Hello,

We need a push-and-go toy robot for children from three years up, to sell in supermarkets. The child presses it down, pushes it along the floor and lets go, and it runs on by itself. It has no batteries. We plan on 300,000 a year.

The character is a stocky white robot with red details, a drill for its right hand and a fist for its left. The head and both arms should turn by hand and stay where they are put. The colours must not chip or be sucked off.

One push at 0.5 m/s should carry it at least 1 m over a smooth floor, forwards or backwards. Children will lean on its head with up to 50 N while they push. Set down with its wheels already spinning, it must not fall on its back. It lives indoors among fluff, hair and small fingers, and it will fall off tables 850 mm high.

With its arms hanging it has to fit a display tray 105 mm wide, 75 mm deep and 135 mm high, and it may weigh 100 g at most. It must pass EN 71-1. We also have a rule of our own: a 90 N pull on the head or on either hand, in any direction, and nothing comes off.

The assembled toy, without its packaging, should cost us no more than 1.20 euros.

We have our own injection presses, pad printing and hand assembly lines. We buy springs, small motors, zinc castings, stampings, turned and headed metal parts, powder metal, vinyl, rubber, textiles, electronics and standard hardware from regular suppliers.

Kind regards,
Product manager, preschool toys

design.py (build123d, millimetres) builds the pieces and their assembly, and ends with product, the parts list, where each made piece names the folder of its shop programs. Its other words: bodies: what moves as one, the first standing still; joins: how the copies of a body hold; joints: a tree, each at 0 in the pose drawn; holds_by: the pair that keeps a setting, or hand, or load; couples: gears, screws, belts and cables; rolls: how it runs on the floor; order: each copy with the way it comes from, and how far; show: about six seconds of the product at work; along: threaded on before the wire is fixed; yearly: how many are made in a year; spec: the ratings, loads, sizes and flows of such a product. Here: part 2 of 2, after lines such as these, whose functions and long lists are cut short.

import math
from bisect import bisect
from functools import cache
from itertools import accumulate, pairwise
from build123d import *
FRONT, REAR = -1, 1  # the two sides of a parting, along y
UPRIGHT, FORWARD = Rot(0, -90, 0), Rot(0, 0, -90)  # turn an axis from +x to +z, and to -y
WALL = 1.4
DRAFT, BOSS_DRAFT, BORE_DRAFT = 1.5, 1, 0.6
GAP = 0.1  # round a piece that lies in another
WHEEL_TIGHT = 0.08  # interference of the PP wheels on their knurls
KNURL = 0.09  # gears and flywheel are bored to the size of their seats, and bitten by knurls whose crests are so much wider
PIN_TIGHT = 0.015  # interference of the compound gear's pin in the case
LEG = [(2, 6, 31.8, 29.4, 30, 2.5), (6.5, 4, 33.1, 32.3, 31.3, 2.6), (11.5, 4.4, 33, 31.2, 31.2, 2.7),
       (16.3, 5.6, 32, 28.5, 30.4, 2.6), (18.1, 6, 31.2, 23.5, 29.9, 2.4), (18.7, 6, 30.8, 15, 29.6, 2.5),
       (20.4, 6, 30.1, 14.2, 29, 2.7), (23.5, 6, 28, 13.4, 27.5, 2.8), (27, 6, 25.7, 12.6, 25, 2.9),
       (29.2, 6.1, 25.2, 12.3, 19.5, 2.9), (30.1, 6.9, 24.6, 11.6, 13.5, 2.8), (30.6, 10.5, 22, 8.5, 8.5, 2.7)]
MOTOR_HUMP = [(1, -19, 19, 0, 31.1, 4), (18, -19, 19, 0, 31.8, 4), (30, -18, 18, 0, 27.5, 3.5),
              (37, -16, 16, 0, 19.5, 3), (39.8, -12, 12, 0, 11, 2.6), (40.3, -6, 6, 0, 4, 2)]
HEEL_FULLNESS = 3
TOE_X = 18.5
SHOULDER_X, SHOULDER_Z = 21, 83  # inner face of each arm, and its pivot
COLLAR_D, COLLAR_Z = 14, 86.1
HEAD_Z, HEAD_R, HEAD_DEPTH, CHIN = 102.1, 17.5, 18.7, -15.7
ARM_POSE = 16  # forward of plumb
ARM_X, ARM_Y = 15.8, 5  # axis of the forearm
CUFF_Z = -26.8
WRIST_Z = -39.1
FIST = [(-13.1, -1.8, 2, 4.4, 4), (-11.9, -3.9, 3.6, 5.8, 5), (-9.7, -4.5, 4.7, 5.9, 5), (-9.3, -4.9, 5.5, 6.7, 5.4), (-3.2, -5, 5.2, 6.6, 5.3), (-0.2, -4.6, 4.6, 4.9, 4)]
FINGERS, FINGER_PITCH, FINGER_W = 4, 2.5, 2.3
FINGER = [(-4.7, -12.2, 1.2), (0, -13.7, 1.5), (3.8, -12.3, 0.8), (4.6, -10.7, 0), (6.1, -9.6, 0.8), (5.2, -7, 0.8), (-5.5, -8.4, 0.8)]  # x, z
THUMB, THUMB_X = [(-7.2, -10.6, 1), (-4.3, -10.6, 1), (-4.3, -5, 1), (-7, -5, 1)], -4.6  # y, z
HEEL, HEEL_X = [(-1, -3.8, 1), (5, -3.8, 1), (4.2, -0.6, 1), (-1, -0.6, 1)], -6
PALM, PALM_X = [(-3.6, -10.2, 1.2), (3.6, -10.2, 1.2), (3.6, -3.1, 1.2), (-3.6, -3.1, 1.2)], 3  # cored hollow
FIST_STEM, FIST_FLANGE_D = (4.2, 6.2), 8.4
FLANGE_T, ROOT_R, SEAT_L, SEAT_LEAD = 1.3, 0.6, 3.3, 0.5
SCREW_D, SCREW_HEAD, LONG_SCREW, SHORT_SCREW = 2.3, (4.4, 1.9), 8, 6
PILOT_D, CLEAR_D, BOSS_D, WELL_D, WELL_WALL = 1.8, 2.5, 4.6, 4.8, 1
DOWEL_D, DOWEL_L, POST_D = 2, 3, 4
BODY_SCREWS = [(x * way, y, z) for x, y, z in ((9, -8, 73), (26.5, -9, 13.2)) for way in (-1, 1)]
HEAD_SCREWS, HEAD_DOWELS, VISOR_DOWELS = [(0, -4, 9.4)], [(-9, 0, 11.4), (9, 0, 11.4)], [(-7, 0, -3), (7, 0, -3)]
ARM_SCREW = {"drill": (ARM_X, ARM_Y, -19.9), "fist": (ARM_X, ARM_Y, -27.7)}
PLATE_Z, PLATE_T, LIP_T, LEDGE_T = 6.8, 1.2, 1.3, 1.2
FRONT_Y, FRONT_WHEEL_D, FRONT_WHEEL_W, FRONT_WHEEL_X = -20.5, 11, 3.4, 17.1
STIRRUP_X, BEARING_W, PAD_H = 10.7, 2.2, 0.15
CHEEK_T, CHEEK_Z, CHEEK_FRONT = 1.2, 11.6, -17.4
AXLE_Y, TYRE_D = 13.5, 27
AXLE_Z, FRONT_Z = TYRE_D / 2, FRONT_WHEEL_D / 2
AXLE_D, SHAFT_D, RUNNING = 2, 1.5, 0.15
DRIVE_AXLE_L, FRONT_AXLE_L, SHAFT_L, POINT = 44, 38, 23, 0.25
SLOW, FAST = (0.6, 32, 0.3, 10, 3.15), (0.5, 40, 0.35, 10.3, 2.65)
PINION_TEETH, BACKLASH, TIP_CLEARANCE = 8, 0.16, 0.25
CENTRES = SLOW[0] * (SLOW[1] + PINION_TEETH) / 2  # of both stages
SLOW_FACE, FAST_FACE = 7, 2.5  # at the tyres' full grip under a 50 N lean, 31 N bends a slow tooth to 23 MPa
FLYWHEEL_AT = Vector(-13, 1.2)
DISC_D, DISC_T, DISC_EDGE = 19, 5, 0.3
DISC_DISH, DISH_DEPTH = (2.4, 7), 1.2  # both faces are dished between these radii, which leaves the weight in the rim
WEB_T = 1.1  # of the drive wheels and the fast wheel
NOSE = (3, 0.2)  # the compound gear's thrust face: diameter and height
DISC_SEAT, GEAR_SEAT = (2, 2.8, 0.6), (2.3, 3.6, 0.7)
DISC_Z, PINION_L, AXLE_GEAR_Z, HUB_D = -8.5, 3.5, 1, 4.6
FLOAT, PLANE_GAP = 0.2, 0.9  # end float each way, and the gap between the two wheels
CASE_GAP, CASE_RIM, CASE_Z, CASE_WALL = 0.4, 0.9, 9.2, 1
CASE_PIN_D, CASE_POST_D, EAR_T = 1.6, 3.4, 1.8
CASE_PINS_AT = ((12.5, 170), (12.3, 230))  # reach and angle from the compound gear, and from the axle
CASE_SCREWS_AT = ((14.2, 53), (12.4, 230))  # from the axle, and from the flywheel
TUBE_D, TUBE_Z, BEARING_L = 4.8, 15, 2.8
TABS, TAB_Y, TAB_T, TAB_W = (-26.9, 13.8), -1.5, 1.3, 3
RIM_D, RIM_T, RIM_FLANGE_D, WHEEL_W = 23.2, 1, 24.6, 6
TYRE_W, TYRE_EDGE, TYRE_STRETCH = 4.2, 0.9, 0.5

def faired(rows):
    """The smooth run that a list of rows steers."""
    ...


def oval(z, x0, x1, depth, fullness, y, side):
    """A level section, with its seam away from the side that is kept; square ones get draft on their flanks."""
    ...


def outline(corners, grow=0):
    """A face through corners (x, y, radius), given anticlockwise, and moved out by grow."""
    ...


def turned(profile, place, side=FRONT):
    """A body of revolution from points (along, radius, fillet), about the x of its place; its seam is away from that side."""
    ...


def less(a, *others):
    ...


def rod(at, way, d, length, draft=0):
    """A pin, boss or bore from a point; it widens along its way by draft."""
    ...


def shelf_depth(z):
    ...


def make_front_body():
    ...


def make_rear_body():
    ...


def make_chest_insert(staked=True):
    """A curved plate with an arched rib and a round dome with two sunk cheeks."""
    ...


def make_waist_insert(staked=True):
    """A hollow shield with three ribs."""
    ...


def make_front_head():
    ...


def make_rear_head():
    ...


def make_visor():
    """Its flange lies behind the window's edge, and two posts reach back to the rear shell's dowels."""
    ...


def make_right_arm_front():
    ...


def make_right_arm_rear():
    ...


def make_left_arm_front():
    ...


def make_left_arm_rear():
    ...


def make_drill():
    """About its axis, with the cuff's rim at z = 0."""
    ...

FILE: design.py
def make_fist():
    """The wrist is at z = 0 and the palm faces -x; the mould parts on the ridge."""
    under = WALL + GAP
    with BuildPart() as fist:
        loft([Pos(0, 0, z) * outline([(inner, -corner, 0.9), (0, -ridge, 0), (outer, -corner, 0.9), (outer, corner, 0.9), (0, ridge, 0), (inner, corner, 0.9)])
              for z, inner, outer, ridge, corner in FIST], ruled=True)
        for corners, reach in ((THUMB, THUMB_X), (HEEL, HEEL_X)):
            loft([Plane.YZ.offset(x) * outline(corners, grow) for x, grow in ((0, 0), (reach + 0.6, -0.15), (reach, -0.7))], ruled=True)
        for k in range(FINGERS):
            y = (k - (FINGERS - 1) / 2) * FINGER_PITCH
            loft([Plane.XZ.offset(way * FINGER_W / 2 - y) * outline(FINGER, grow) for way, grow in ((-1, -0.5), (-0.5, 0), (0.5, 0), (1, -0.5))], ruled=True)
        loft([Plane.YZ.offset(x) * outline(PALM, grow) for x, grow in ((HEEL_X - 1, 0.1), (PALM_X, -0.1))], ruled=True, mode=Mode.SUBTRACT)
        # A flat stem, so that the fist cannot turn, and its flange
        with Locations((0, 0, under / 2)):
            Box(*FIST_STEM, under + 1)
        add(turned([(under - 0.05, 0), (under + 0.02, FIST_FLANGE_D / 2), (under + FLANGE_T - 0.07, FIST_FLANGE_D / 2), (under + FLANGE_T, 0)], UPRIGHT))
    return fist.part


# ---------------------------------------------------------------- flywheel drive

def apex(a, b, reach):
    """The point at that reach from a and from b, on the right of the way from a to b."""
    a, b = Vector(a), Vector(b)
    way = (b - a).normalized()
    return (a + b) / 2 + Vector(way.Y, -way.X) * math.sqrt(reach**2 - (b - a).length ** 2 / 4)


def around(centre, reach, angle):
    return centre + Vector(reach, 0).rotate(Axis.Z, angle)


def bearing(a, b):
    return math.degrees(math.atan2((b - a).Y, (b - a).X))


AXLE_AT = Vector(0, 0)
COMPOUND_AT = apex(AXLE_AT, FLYWHEEL_AT, CENTRES)
SHAFTS, SWEPT = [AXLE_AT, COMPOUND_AT, FLYWHEEL_AT], [SLOW[3], FAST[3], DISC_D / 2]  # and the radius that turns on each
CASE_PINS = [around(at, *place) for at, place in zip((COMPOUND_AT, AXLE_AT), CASE_PINS_AT)]
CASE_SCREWS = [around(at, *place) for at, place in zip((AXLE_AT, FLYWHEEL_AT), CASE_SCREWS_AT)]
PINION_Z, COMPOUND_Z = DISC_Z + DISC_T + DISC_SEAT[2], AXLE_GEAR_Z - PLANE_GAP - FAST_FACE
COMPOUND_L = FAST_FACE + PLANE_GAP + SLOW_FACE + GAP
HUB_L = DRIVE_AXLE_L / 2 - TUBE_Z - FLOAT


def gear_outline(module, teeth, thick, root, tip):
    """Teeth of 20 degrees with round roots, one of them on +x; each involute flank is one arc"""
    pitch, pressure = module * teeth / 2, math.radians(20)
    base = pitch * math.cos(pressure)

    def flank(radius):
        angle = math.acos(min(base / radius, 1))
        return thick / (2 * pitch) + (math.tan(pressure) - pressure) - (math.tan(angle) - angle)

    def at(radius, turn):
        return Vector(radius * math.cos(turn), radius * math.sin(turn))

    step, edges, radii = 2 * math.pi / teeth, [], [base + (tip - base) * t for t in (0, 0.4, 1)]
    for middle in (k * step for k in range(teeth)):
        up, down = ([at(r, middle + way * flank(r)) for r in radii] for way in (-1, 1))
        edges += [Edge.make_three_point_arc(*up), Edge.make_line(up[-1], down[-1]), Edge.make_three_point_arc(*reversed(down)),
                  Edge.make_three_point_arc(down[0], at(root, middle + step / 2), at(base, middle + step - flank(base)))]
    return Face(Wire(edges))


def pinion_tooth(module, shift):
    """Its thickness on the pitch circle."""
    return module * (math.pi / 2 + 2 * shift * math.tan(math.radians(20)))


def wheel_outline(module, teeth, shift, wheel_tip, pinion_tip):
    """The backlash comes off the wheel."""
    return gear_outline(module, teeth, module * math.pi - pinion_tooth(module, shift) - BACKLASH, CENTRES - pinion_tip - TIP_CLEARANCE, wheel_tip)


def pinion_outline(module, teeth, shift, wheel_tip, pinion_tip):
    return gear_outline(module, PINION_TEETH, pinion_tooth(module, shift), CENTRES - wheel_tip - TIP_CLEARANCE, pinion_tip)


def bore(d, length, lead=0.2):
    """A through hole from z = 0, with a lead-in at both mouths."""
    r = d / 2
    return turned([(0, 0), (0, r + lead), (lead, r), (length - lead, r), (length, r + lead), (length, 0)], UPRIGHT)


GEAR_RIM_R = CENTRES - SLOW[4] - TIP_CLEARANCE - WALL  # inside the axle gear's rim


def make_axle_gear():
    """A wide rim on a web."""
    with BuildPart() as gear:
        extrude(wheel_outline(*SLOW), SLOW_FACE, dir=(0, 0, 1))
        for z in (0, SLOW_FACE):
            with BuildSketch(Plane.XY.offset(z)):
                Circle(GEAR_RIM_R)
                Circle(HUB_D / 2 + 0.2, mode=Mode.SUBTRACT)
            extrude(amount=(SLOW_FACE - WALL) / 2, both=True, mode=Mode.SUBTRACT)
        add(bore(GEAR_SEAT[0], SLOW_FACE), mode=Mode.SUBTRACT)
    return gear.part


def make_compound_gear():
    """A dished wheel and a long pinion, which ends in a thrust nose."""
    hub, rim = SLOW[4] + 0.3, CENTRES - FAST[4] - TIP_CLEARANCE - WEB_T
    slope = (FAST_FACE - WEB_T) * math.tan(math.radians(5))
    with BuildPart() as gear:
        extrude(wheel_outline(*FAST), FAST_FACE, dir=(0, 0, 1))
        add(turned([(WEB_T, hub + slope), (WEB_T, rim - slope), (FAST_FACE, rim), (FAST_FACE, hub)], UPRIGHT), mode=Mode.SUBTRACT)
        extrude(Pos(0, 0, FAST_FACE) * pinion_outline(*SLOW), COMPOUND_L - FAST_FACE - NOSE[1], dir=(0, 0, 1))
        add(rod((0, 0, COMPOUND_L), (0, 0, -1), *NOSE))
        add(bore(SHAFT_D + RUNNING, COMPOUND_L, 0.15), mode=Mode.SUBTRACT)
    return gear.part


def make_flywheel_pinion():
    with BuildPart() as gear:
        extrude(pinion_outline(*FAST), PINION_L, dir=(0, 0, 1))
        add(bore(SHAFT_D, PINION_L, 0.15), mode=Mode.SUBTRACT)
    return gear.part


DISC_HOLE_D = DISC_SEAT[0]


def make_flywheel_disc():
    """One pressing of iron powder; each chamfer ends in a land for the punch."""
    r, rim, e, (hub, dish) = DISC_HOLE_D / 2, DISC_D / 2, DISC_EDGE, DISC_DISH
    slope = DISH_DEPTH * math.tan(math.radians(12))
    face = [(e, r), (e, r + e / 2), (0, r + 1.5 * e), (0, hub), (DISH_DEPTH, hub + slope, e), (DISH_DEPTH, dish - slope, e), (0, dish),
            (0, rim - 2 * e), (e, rim - e / 2), (e, rim)]
    with BuildPart() as flywheel:
        add(turned([*face, *((DISC_T - z, *rest) for z, *rest in reversed(face))], UPRIGHT))
    return flywheel.part


def wire_profile(d, length, middle=()):
    """Points (z, radius) along a shaft that is pointed at both ends; knurls are drawn plain, at their crests"""
    end, r = length / 2, d / 2
    return [(-end, 0), (-end, r - POINT), (POINT - end, r), *middle, (end - POINT, r), (end, r - POINT), (end, 0)]


def collared(d, sizes, start, length):
    """A raised seat with a lead-in cone, and the collar at its far end."""
    seat, collar, thick = sizes
    stop = start + length
    return [(start, d / 2), (start + seat - d, seat / 2), (stop, seat / 2), (stop, collar / 2), (stop + thick, collar / 2), (stop + thick, d / 2)]


DRIVE_AXLE = wire_profile(AXLE_D, DRIVE_AXLE_L, collared(AXLE_D, GEAR_SEAT, AXLE_GEAR_Z, SLOW_FACE))
FLYWHEEL_SHAFT = wire_profile(SHAFT_D, SHAFT_L, collared(SHAFT_D, DISC_SEAT, DISC_Z, DISC_T))
FRONT_WIRE, GEAR_PIN = wire_profile(AXLE_D, FRONT_AXLE_L), wire_profile(SHAFT_D, SHAFT_L)
# Knurls in the gear case: the z of their ends, and the diameter over their crests
GEAR_KNURL = (AXLE_GEAR_Z + 0.5, AXLE_GEAR_Z + SLOW_FACE - 0.5, GEAR_SEAT[0] + KNURL)
DISC_KNURL = (DISC_Z + 0.5, DISC_Z + DISC_T - 0.5, DISC_SEAT[0] + KNURL)
PINION_KNURL = (PINION_Z + 0.5, PINION_Z + PINION_L - 0.2, SHAFT_D + KNURL)


def wire_shaft(profile, *knurls):
    with BuildPart() as shaft:
        add(turned(profile, UPRIGHT))
        for start, end, crest in knurls:
            add(rod((0, 0, start), (0, 0, 1), crest, end - start))
    return shaft.part


def make_drive_axle():
    return wire_shaft(DRIVE_AXLE, GEAR_KNURL)


def make_front_axle():
    return wire_shaft(FRONT_WIRE)


def make_flywheel_shaft():
    return wire_shaft(FLYWHEEL_SHAFT, DISC_KNURL, PINION_KNURL)


def make_gear_pin():
    return wire_shaft(GEAR_PIN)


def case_outline(grow):
    """A belt round the two wheels and the flywheel, so far clear of them."""
    circles, runs = list(zip(SHAFTS, SWEPT)), []
    for (a, ra), (b, rb) in pairwise([*circles, circles[0]]):
        angle = bearing(a, b) - math.degrees(math.acos((ra - rb) / (b - a).length))
        runs.append(Edge.make_line(around(a, ra + grow, angle), around(b, rb + grow, angle)))
    return Face(Wire([edge for run, following in pairwise([*runs, runs[0]]) for edge in (run, Edge.make_tangent_arc(run @ 1, run % 1, following @ 0))]))


def case_block(way, grow, depth):
    """That outline, drawn from the parting."""
    taper = depth * math.tan(math.radians(BORE_DRAFT))
    with BuildPart() as drawn:
        loft([case_outline(grow + taper), Pos(0, 0, way * depth) * case_outline(grow)], ruled=True)
    return drawn.part


def tab_holes():
    return [rod((x, TAB_Y - 1, 0), (0, 1, 0), CLEAR_D, TAB_T + 2) for x in TABS]


def head_rooms(wall=0):
    """Hollows in the cover's side for the heads of the case's screws, or the wall round them."""
    return [rod(at + Vector(0, 0, EAR_T * (1 - wall / CASE_RIM)), (0, 0, 1), WELL_D + 2 * wall, CASE_Z + 2, BORE_DRAFT) for at in CASE_SCREWS]


def case_half(way):
    """The half toward -z takes the flywheel and has the sockets and screw bosses; the cover has the locating pins and the screws' ears."""
    out, back, depth, end = (0, 0, way), (0, 0, -way), CASE_Z + CASE_WALL, SHAFT_L / 2 + 2 * FLOAT
    faces = (COMPOUND_Z - FLOAT, DISC_Z - FLOAT) if way < 0 else (COMPOUND_Z + COMPOUND_L + FLOAT, PINION_Z + PINION_L + FLOAT)
    inside = [rod(at, out, CASE_POST_D, depth, BORE_DRAFT) for at in CASE_PINS] + (head_rooms(CASE_RIM) if way > 0 else [])
    with BuildPart() as case:
        add(case_block(way, CASE_GAP + CASE_RIM, depth))
        # Tabs for the two floor screws
        for x in TABS:
            with Locations((x - math.copysign(0.5, x), TAB_Y + TAB_T / 2, way * TAB_W / 2)):
                Box(BOSS_D + 1, TAB_T, TAB_W)
        # Posts for the pins, and bosses or ears for the screws, stand astride the wall
        add([rod(at, out, CASE_POST_D, depth - 0.5, -BORE_DRAFT) for at in CASE_PINS])
        add([rod(at, out, BOSS_D, depth - 0.5 if way < 0 else EAR_T, -BORE_DRAFT) for at in CASE_SCREWS])
        add(less(case_block(way, CASE_GAP, CASE_Z), *inside), mode=Mode.SUBTRACT)
        # Thrust bosses inside, blind ends outside. The gear's pin is tight in its bosses; the flywheel's shaft runs in the far end of its own
        for at, face, d, reach in zip(SHAFTS[1:], faces, (SHAFT_D - PIN_TIGHT, SHAFT_D + RUNNING), (SHAFT_L / 2 + GAP, end)):
            add(rod(at + Vector(0, 0, face), out, SHAFT_D + 1.6, CASE_Z + 0.5 - abs(face), BORE_DRAFT))
            add(rod(at + Vector(0, 0, way * (CASE_Z + GAP)), out, SHAFT_D + 2.5, reach + CASE_RIM - CASE_Z - GAP, -DRAFT))
            add(rod(at + Vector(0, 0, face), out, d, reach - abs(face)), mode=Mode.SUBTRACT)
            add(rod(at + Vector(0, 0, face), out, d + 0.5, 0.3, -45), mode=Mode.SUBTRACT)
        # The axle runs in the far end of a tube
        add(rod((0, 0, way * TUBE_Z), back, TUBE_D, TUBE_Z - CASE_Z - GAP, BORE_DRAFT))
        if way > 0:
            collar = AXLE_GEAR_Z + SLOW_FACE + GEAR_SEAT[2] + FLOAT
            add(rod((0, 0, collar), out, HUB_D, CASE_Z + 0.5 - collar, DRAFT))
            add(rod(FLYWHEEL_AT + Vector(0, 0, end - BEARING_L), back, SHAFT_D + RUNNING, end - BEARING_L, BORE_DRAFT), mode=Mode.SUBTRACT)
        add(rod((0, 0, 0), out, AXLE_D + RUNNING, TUBE_Z + 1), mode=Mode.SUBTRACT)
        add(rod((0, 0, way * (TUBE_Z - BEARING_L - 0.4)), out, AXLE_D + 0.5, 0.4, -30), mode=Mode.SUBTRACT)
        add(rod((0, 0, way * (TUBE_Z - BEARING_L - 0.4)), back, AXLE_D + 0.5, TUBE_Z - BEARING_L - 0.4, 1), mode=Mode.SUBTRACT)
        add(tab_holes(), mode=Mode.SUBTRACT)
        if way < 0:
            add([rod(at, out, CASE_PIN_D + GAP, DOWEL_L + 1) for at in CASE_PINS], mode=Mode.SUBTRACT)
            add([rod(at, out, PILOT_D, LONG_SCREW, -BORE_DRAFT) for at in CASE_SCREWS], mode=Mode.SUBTRACT)
        else:
            r = CASE_PIN_D / 2
            add([turned([(0.5, 0), (0.5, r), (0.3 - DOWEL_L, r), (-DOWEL_L, r - 0.25), (-DOWEL_L, 0)], Pos(at) * UPRIGHT) for at in CASE_PINS])
            add(head_rooms() + [rod(at, out, CLEAR_D, EAR_T + 1) for at in CASE_SCREWS], mode=Mode.SUBTRACT)
    return case.part


def make_gear_case():
    return case_half(-1)


def make_gear_case_cover():
    return case_half(1)


def make_drive_wheel():
    """Hub, web and a grooved rim; z runs outward from the hub's inner end."""
    r, flange, hub = RIM_D / 2, RIM_FLANGE_D / 2, HUB_D / 2
    inner, middle = HUB_L - WHEEL_W, HUB_L - WHEEL_W / 2
    web, groove = (middle - WEB_T / 2, middle + WEB_T / 2), (middle - TYRE_W / 2, middle + TYRE_W / 2)
    section = [(0, 0), (0, hub - 0.1), (web[0], hub, 0.4), (web[0], r - RIM_T, 0.4), (inner, r - RIM_T + 0.05), (inner, flange, 0.3),
               (groove[0] - 0.03, flange), (groove[0], r), (groove[1], r), (groove[1] + 0.03, flange), (HUB_L, flange, 0.3),
               (HUB_L, r - RIM_T + 0.05), (web[1], r - RIM_T, 0.4), (web[1], hub, 0.4), (HUB_L, hub - 0.05), (HUB_L, 0)]
    with BuildPart() as wheel:
        add(turned(section, UPRIGHT))
        add(bore(AXLE_D - WHEEL_TIGHT, HUB_L), mode=Mode.SUBTRACT)
    return wheel.part


def make_tyre():
    """Its bore is as moulded; the stretch on to the rim also lifts the tread by 0.2, which is left out"""
    with BuildPart() as tyre:
        with BuildSketch():
            Circle(TYRE_D / 2)
            Circle((RIM_D - TYRE_STRETCH) / 2, mode=Mode.SUBTRACT)
        extrude(amount=TYRE_W / 2, both=True)
        fillet(tyre.edges().filter_by(GeomType.CIRCLE).group_by(SortBy.RADIUS)[-1], TYRE_EDGE)
    return tyre.part


def make_front_wheel():
    with BuildPart() as wheel:
        Cylinder(FRONT_WHEEL_D / 2, FRONT_WHEEL_W, align=(Align.CENTER, Align.CENTER, Align.MIN))
        fillet(wheel.edges().filter_by(GeomType.CIRCLE), 1.4)
        add(bore(AXLE_D - WHEEL_TIGHT, FRONT_WHEEL_W), mode=Mode.SUBTRACT)
    return wheel.part


# ---------------------------------------------------------------- floor plate

TAB_Z = AXLE_Z + TAB_Y


def plate_lobe(rows, side, fullness=None):
    """The plan of the room in the base at the plate's height, with clearance."""
    _, x0, x1, front, back, n = min(faired(rows), key=lambda row: abs(row[0] - PLATE_Z))
    inset = WALL + 0.3
    with BuildSketch() as lobe:
        add(oval(0, x0 + inset, x1 - inset, (front if side == FRONT else back) - inset, fullness or n, 0, side))
        with Locations((0, side * 20)):
            Rectangle(80, 40, mode=Mode.INTERSECT)
    return lobe.sketch


def stirrup_windows():
    """Windows over the stirrups, through which the mould reaches their seats."""
    with BuildPart() as windows:
        with Locations(*((way * (STIRRUP_X + BEARING_W / 2), FRONT_Y, FRONT_Z) for way in (-1, 1))):
            Box(BEARING_W, AXLE_D + RUNNING, 4, align=(Align.CENTER, Align.CENTER, Align.MIN))
    return windows.part

def make_floor_plate():
    top, seat = PLATE_Z + PLATE_T, (AXLE_D + RUNNING) / 2
    outer, case_x = seat + 1.2, CASE_Z + CASE_WALL + GAP
    with BuildPart() as plate:
        with BuildSketch(Plane.XY.offset(PLATE_Z)):
            add([plate_lobe(LEG, FRONT), plate_lobe(LEG, REAR, HEEL_FULLNESS)])
            mirror(about=Plane.YZ)
            add(plate_lobe(MOTOR_HUMP, REAR))
            Rectangle(2 * TOE_X, shelf_depth(top) - WALL - 0.3, align=(Align.CENTER, Align.MAX))
            # Notches for the front wheels, slots for the drive wheels, and the cradle's opening
            with Locations((0, FRONT_Y - 10)), GridLocations(2 * FRONT_WHEEL_X - FRONT_WHEEL_W - 4 * GAP + 20, 0, 2, 1):
                RectangleRounded(20, FRONT_WHEEL_D + 21, 0.6, mode=Mode.SUBTRACT)
            with Locations((0, AXLE_Y)), GridLocations(DRIVE_AXLE_L - WHEEL_W, 0, 2, 1):
                RectangleRounded(WHEEL_W + 1.4, TYRE_D - 0.6, 1, mode=Mode.SUBTRACT)
            with Locations((0, AXLE_Y + sum(TABS) / 2)):
                RectangleRounded(2 * case_x, TABS[1] - TABS[0] - BOSS_D - 1.2, 0.3, mode=Mode.SUBTRACT)
        extrude(amount=PLATE_T)
        # The cradle is a closed frame: two cheeks, notched for the case's tubes, and a cross wall at each tab
        with BuildSketch(Plane.XY.offset(top)):
            with Locations((0, CHEEK_FRONT)), GridLocations(2 * case_x + CHEEK_T, 0, 2, 1):
                Rectangle(CHEEK_T, AXLE_Y + TABS[1] + CHEEK_T / 2 - CHEEK_FRONT, align=(Align.CENTER, Align.MIN))
            with Locations(*((0, AXLE_Y + y) for y in TABS)):
                Rectangle(2 * case_x + CHEEK_T, CHEEK_T)
        extrude(amount=CHEEK_Z - top, taper=1)
        add(rod((-TUBE_Z, AXLE_Y, AXLE_Z), (1, 0, 0), TUBE_D + 0.4, 2 * TUBE_Z), mode=Mode.SUBTRACT)
        # Bosses under the case's tabs
        for y in TABS:
            add(rod((0, AXLE_Y + y, TAB_Z), (0, 0, -1), BOSS_D - 0.2, TAB_Z - top, 1))
            add(rod((0, AXLE_Y + y, TAB_Z), (0, 0, -1), PILOT_D, TAB_Z - PLATE_Z + 1, -0.3), mode=Mode.SUBTRACT)
        # Pads over the front bearings take the ledge's load straight down to the axle
        with BuildSketch(Plane.XY.offset(top)):
            with Locations((0, FRONT_Y)), GridLocations(2 * STIRRUP_X + BEARING_W, 0, 2, 1):
                RectangleRounded(BEARING_W + 3.6, 2 * outer - 0.4, 0.5)
        extrude(amount=PAD_H)
        # Each front bearing is a stirrup under the axle and a saddle over it, side by side
        for way in (-1, 1):
            with BuildSketch(Plane.YZ.offset(way * STIRRUP_X)):
                with Locations((FRONT_Y, FRONT_Z)):
                    Rectangle(2 * outer, PLATE_Z - FRONT_Z, align=(Align.CENTER, Align.MIN))
            extrude(amount=way * 2 * BEARING_W)
            with BuildSketch(Plane.YZ.offset(way * STIRRUP_X)):
                with Locations((FRONT_Y, FRONT_Z)):
                    Circle(outer)
                    Rectangle(2 * outer, outer, align=(Align.CENTER, Align.MAX), mode=Mode.INTERSECT)
            extrude(amount=way * BEARING_W)
        add(rod((-FRONT_WHEEL_X, FRONT_Y, FRONT_Z), (1, 0, 0), 2 * seat, 2 * FRONT_WHEEL_X), mode=Mode.SUBTRACT)
        add(stirrup_windows(), mode=Mode.SUBTRACT)
    return plate.part


def tapping_screw(length):
    """Pan-head tapping screw 2.3, with a cross recess."""
    (d, h), r = SCREW_HEAD, SCREW_D / 2
    with BuildPart() as screw:
        add(turned([(-length, 0), (-length, 0.25), (1.8 - length, r), (0, r), (0, d / 2), (1.1, d / 2), (h, 1.45), (h, 0)], UPRIGHT))
        with Locations((0, 0, h)), PolarLocations(0, 2, angular_range=180):
            Box(2.3, 0.5, 2, mode=Mode.SUBTRACT)
    return screw.part


def make_long_screw():
    return tapping_screw(LONG_SCREW)


def make_short_screw():
    return tapping_screw(SHORT_SCREW)


# ---------------------------------------------------------------- assembly

HEAD = Pos(0, 0, HEAD_Z)
RIGHT, LEFT = (Pos(way * SHOULDER_X, 0, SHOULDER_Z) * Rot(-ARM_POSE, 0, 0) for way in (-1, 1))
DRIVE = Plane((0, AXLE_Y, AXLE_Z), x_dir=(0, 1, 0), z_dir=(1, 0, 0)).location
FRONT_AXLE = Plane((0, FRONT_Y, FRONT_Z), x_dir=(0, 1, 0), z_dir=(1, 0, 0)).location
SIDES = (Rot(180, 0, 0), Rot(0, 0, 0))
SLOW_RATIO, FAST_RATIO = SLOW[1] / PINION_TEETH, FAST[1] / PINION_TEETH

# Each wheel's tooth stands in a gap of the pinion that it drives
AXLE_TURN = bearing(AXLE_AT, COMPOUND_AT)
COMPOUND_TURN = AXLE_TURN + 180 + 180 / PINION_TEETH
PINION_TURN = bearing(COMPOUND_AT, FLYWHEEL_AT) + 180 + 180 / PINION_TEETH + FAST_RATIO * (bearing(COMPOUND_AT, FLYWHEEL_AT) - COMPOUND_TURN)


def from_behind(x, y, z):
    """A screw on the floor of its well."""
    return Pos(x, y + WALL, z) * Rot(-90, 0, 0)


if __name__ == "__main__":
    long_screw, short_screw = make_long_screw(), make_short_screw()
    drive_wheel, tyre, front_wheel = make_drive_wheel(), make_tyre(), make_front_wheel()
    assembly = Compound(children=[
        Pos(0, 0, 0) * make_front_body(),  # Front body-1
        Pos(0, 0, 0) * make_rear_body(),  # Rear body-1
        Pos(0, 0, 0) * make_chest_insert(),  # Chest insert-1
        Pos(0, 0, 0) * make_waist_insert(),  # Waist insert-1
        HEAD * make_front_head(),  # Front head-1
        HEAD * make_rear_head(),  # Rear head-1
        HEAD * make_visor(),  # Visor-1
        RIGHT * make_right_arm_front(),  # Right arm front-1
        RIGHT * make_right_arm_rear(),  # Right arm rear-1
        RIGHT * Pos(-ARM_X, ARM_Y, CUFF_Z) * make_drill(),  # Drill-1
        LEFT * make_left_arm_front(),  # Left arm front-1
        LEFT * make_left_arm_rear(),  # Left arm rear-1
        LEFT * Pos(ARM_X, ARM_Y, WRIST_Z) * make_fist(),  # Fist-1
        Pos(0, 0, 0) * make_floor_plate(),  # Floor plate-1
        DRIVE * make_gear_case(),  # Gear case-1
        DRIVE * make_gear_case_cover(),  # Gear case cover-1
        DRIVE * make_drive_axle(),  # Drive axle-1
        DRIVE * Pos(0, 0, AXLE_GEAR_Z) * Rot(0, 0, AXLE_TURN) * make_axle_gear(),  # Axle gear-1
        DRIVE * Pos(COMPOUND_AT) * make_gear_pin(),  # Gear pin-1
        DRIVE * Pos(COMPOUND_AT) * Pos(0, 0, COMPOUND_Z) * Rot(0, 0, COMPOUND_TURN) * make_compound_gear(),  # Compound gear-1
        DRIVE * Pos(FLYWHEEL_AT) * make_flywheel_shaft(),  # Flywheel shaft-1
        DRIVE * Pos(FLYWHEEL_AT) * Pos(0, 0, PINION_Z) * Rot(0, 0, PINION_TURN) * make_flywheel_pinion(),  # Flywheel pinion-1
        DRIVE * Pos(FLYWHEEL_AT) * Pos(0, 0, DISC_Z) * make_flywheel_disc(),  # Flywheel disc-1
        *[DRIVE * side * Pos(0, 0, TUBE_Z + FLOAT) * drive_wheel for side in SIDES],  # Drive wheel
        *[DRIVE * side * Pos(0, 0, (DRIVE_AXLE_L - WHEEL_W) / 2) * tyre for side in SIDES],  # Tyre
        FRONT_AXLE * make_front_axle(),  # Front axle-1
        *[FRONT_AXLE * side * Pos(0, 0, FRONT_WHEEL_X - FRONT_WHEEL_W / 2) * front_wheel for side in SIDES],  # Front wheel
        *[from_behind(*at) * long_screw for at in BODY_SCREWS],  # Long screw
        HEAD * from_behind(*HEAD_SCREWS[0]) * long_screw,  # Long screw-5
        *[DRIVE * Pos(at) * Pos(0, 0, EAR_T) * long_screw for at in CASE_SCREWS],  # Long screw
        RIGHT * Pos(-2 * ARM_X, 0, 0) * from_behind(*ARM_SCREW["drill"]) * short_screw,  # Short screw-1
        LEFT * from_behind(*ARM_SCREW["fist"]) * short_screw,  # Short screw-2
        *[Pos(0, AXLE_Y + y, TAB_Z + TAB_T) * short_screw for y in TABS],  # Short screw
    ])

WHITE, RED = "#f2f2f0 plastic", "#c8161a plastic"
X, Y, Z, BACK_X, BACK_Y = [1, 0, 0], [0, 1, 0], [0, 0, 1], [-1, 0, 0], [0, -1, 0]
ARM_BACK = [0, math.cos(math.radians(ARM_POSE)), -math.sin(math.radians(ARM_POSE))]


def made(name, material, finish, **more):
    return name, {"folder": name.lower().replace(" ", "_"), "material": material, "finish": finish, **more}


def on_shaft(at):
    return [0, AXLE_Y + at.X, AXLE_Z + at.Y]


def put(copies, way, travel):
    return {"put": copies if isinstance(copies, list) else [copies], "from": way, "travel": travel}


def arm_steps(name, hand, k):
    """The halves close round the hand."""
    return [{"put": [f"{name} front-1"]}, put(hand, ARM_BACK, 25), put(f"{name} rear-1", ARM_BACK, 30), put(f"Short screw-{k}", ARM_BACK, 25)]


product = {
    "name": "Push-and-go toy robot",
    "yearly": 300000,
    "pieces": dict([
        *(made(name, "ABS", WHITE) for name in ("Front body", "Rear body", "Front head", "Rear head", "Right arm front",
                                                "Right arm rear", "Left arm front", "Left arm rear", "Floor plate")),
        *(made(name, "ABS", RED) for name in ("Visor", "Drill", "Fist")),
        *(made(name, "ABS", RED, set=True) for name in ("Chest insert", "Waist insert")),
        *(made(name, "HIPS", "#dcdcd4 plastic") for name in ("Gear case", "Gear case cover")),
        *(made(name, "acetal (POM)", "#f4f0e0 plastic") for name in ("Axle gear", "Compound gear", "Flywheel pinion")),
        *(made(name, "cold-heading steel C10C", "zinc steel") for name in ("Drive axle", "Front axle", "Flywheel shaft", "Gear pin")),
        *(made(name, "PP", RED) for name in ("Drive wheel", "Front wheel")),
        made("Flywheel disc", "sintered steel", "blackened steel"),
        made("Tyre", "TPE", "black rubber"),
        ("Long screw", {"bought": f"TAPPING {SCREW_D}x{LONG_SCREW}"}),
        ("Short screw", {"bought": f"TAPPING {SCREW_D}x{SHORT_SCREW}"}),
    ]),
    "bodies": {
        "body": ["Front body-1", "Rear body-1"],
        "head": ["Front head-1", "Rear head-1", "Visor-1", "Long screw-5"],
        "right arm": ["Right arm front-1", "Right arm rear-1", "Drill-1", "Short screw-1"],
        "left arm": ["Left arm front-1", "Left arm rear-1", "Fist-1", "Short screw-2"],
        "drive axle": ["Drive axle-1", "Axle gear-1", "Drive wheel-1", "Drive wheel-2", "Tyre-1", "Tyre-2"],
        "compound gear": ["Compound gear-1"],
        "flywheel": ["Flywheel shaft-1", "Flywheel pinion-1", "Flywheel disc-1"],
        "front axle": ["Front axle-1", "Front wheel-1", "Front wheel-2"],
    },
    "joins": [
        ["Chest insert-1", "Front body-1", "stake"], ["Waist insert-1", "Front body-1", "stake"],
        ["Gear pin-1", "Gear case-1", "press"], ["Gear pin-1", "Gear case cover-1", "press"],
        # Each of these sits on a knurl
        ["Axle gear-1", "Drive axle-1", "press"], ["Flywheel pinion-1", "Flywheel shaft-1", "press"],
        ["Flywheel disc-1", "Flywheel shaft-1", "press"],
        *([f"{wheel}-{k}", axle, "press"] for k in (1, 2) for wheel, axle in (("Drive wheel", "Drive axle-1"), ("Front wheel", "Front axle-1"))),
        *([f"Tyre-{k}", f"Drive wheel-{k}", "press"] for k in (1, 2)),  # stretched into the rim's groove
    ],
    "joints": [
        {"name": "drive axle", "type": "hinge", "on": "body", "moves": "drive axle", "at": on_shaft(AXLE_AT), "axis": X},
        {"name": "compound gear", "type": "hinge", "on": "body", "moves": "compound gear", "at": on_shaft(COMPOUND_AT), "axis": X},
        {"name": "flywheel", "type": "hinge", "on": "body", "moves": "flywheel", "at": on_shaft(FLYWHEEL_AT), "axis": X},
        {"name": "front axle", "type": "hinge", "on": "body", "moves": "front axle", "at": [0, FRONT_Y, FRONT_Z], "axis": X},
        {"name": "neck", "type": "hinge", "on": "body", "moves": "head", "at": [0, 0, COLLAR_Z], "axis": Z, "holds_by": ["Front body-1", "Front head-1"]},
        {"name": "right shoulder", "type": "hinge", "on": "body", "moves": "right arm", "at": [-SHOULDER_X, 0, SHOULDER_Z], "axis": BACK_X,
         "holds_by": ["Front body-1", "Right arm front-1"]},
        {"name": "left shoulder", "type": "hinge", "on": "body", "moves": "left arm", "at": [SHOULDER_X, 0, SHOULDER_Z], "axis": BACK_X,
         "holds_by": ["Front body-1", "Left arm front-1"]},
    ],
    # The tyres spin the flywheel up 20 to 1; it holds 0.1 J at 0.5 m/s and drives them back either way. The train's grease is not drawn
    "couples": [
        {"follows": "compound gear", "drive": "drive axle", "ratio": -SLOW_RATIO, "between": ["Compound gear-1", "Axle gear-1"]},
        {"follows": "flywheel", "drive": "compound gear", "ratio": -FAST_RATIO, "between": ["Flywheel pinion-1", "Compound gear-1"]},
    ],
    "rolls": {"along": BACK_Y, "wheels": [["drive axle", "Tyre-1"], ["front axle", "Front wheel-1"]]},
    "order": [
        {"group": "flywheel", "steps": [{"put": ["Flywheel shaft-1"]}, put("Flywheel disc-1", BACK_X, 10), put("Flywheel pinion-1", X, 16)]},
        {"group": "geared axle", "steps": [{"put": ["Drive axle-1"]}, put("Axle gear-1", BACK_X, 32)]},
        *({"group": f"wheel {k}", "steps": [{"put": [f"Drive wheel-{k}"]}, put(f"Tyre-{k}", way, 10)]} for k, way in ((1, BACK_X), (2, X))),
        {"group": "drive unit", "steps": [
            {"put": ["Gear case-1"]}, put("Gear pin-1", X, 20), put("@flywheel", X, 25), put("Compound gear-1", X, 16), put("@geared axle", X, 35),
            put("Gear case cover-1", X, 30), put(["Long screw-6", "Long screw-7"], X, 20), put("@wheel 1", BACK_X, 15), put("@wheel 2", X, 15)]},
        {"group": "chassis", "steps": [
            {"put": ["Floor plate-1"]}, put("Front axle-1", X, 55), put("Front wheel-1", BACK_X, 15), put("Front wheel-2", X, 15),
            put("@drive unit", Z, 20), put(["Short screw-3", "Short screw-4"], Z, 30)]},
        {"group": "head", "steps": [{"put": ["Front head-1"]}, put("Visor-1", Y, 25), put("Rear head-1", Y, 20), put("Long screw-5", Y, 35)]},
        {"group": "right arm", "steps": arm_steps("Right arm", "Drill-1", 1)},
        {"group": "left arm", "steps": arm_steps("Left arm", "Fist-1", 2)},
        {"put": ["Front body-1"]},
        put(["Chest insert-1", "Waist insert-1"], BACK_Y, 30),
        put("@chassis", Y, 40), put("@head", Y, 25), put("@right arm", Y, 25), put("@left arm", Y, 25),
        put("Rear body-1", Y, 45),
        put([f"Long screw-{k + 1}" for k in range(len(BODY_SCREWS))], Y, 50),
    ],
    "show": [
        {"move": {"right shoulder": 75, "left shoulder": -30, "neck": -40}, "seconds": 1},
        {"move": {"roll": 120}, "seconds": 2, "steady": True},
        {"move": {"right shoulder": 180, "left shoulder": 100, "neck": 40}, "seconds": 1.2},
        {"move": {"roll": 0}, "seconds": 1.5},
        {"move": {"right shoulder": 0, "left shoulder": 0, "neck": 0}, "seconds": 1},
    ],
    "spec": {
        "size": [95, 63, 120],
        "grams": 70,
        "loads": [{"on": "Front head-1", "newtons": 50, "way": [0, 0, -1], "at": [0, -2, HEAD_Z + HEAD_R]}],  # a child leans on it to push it
    },
}
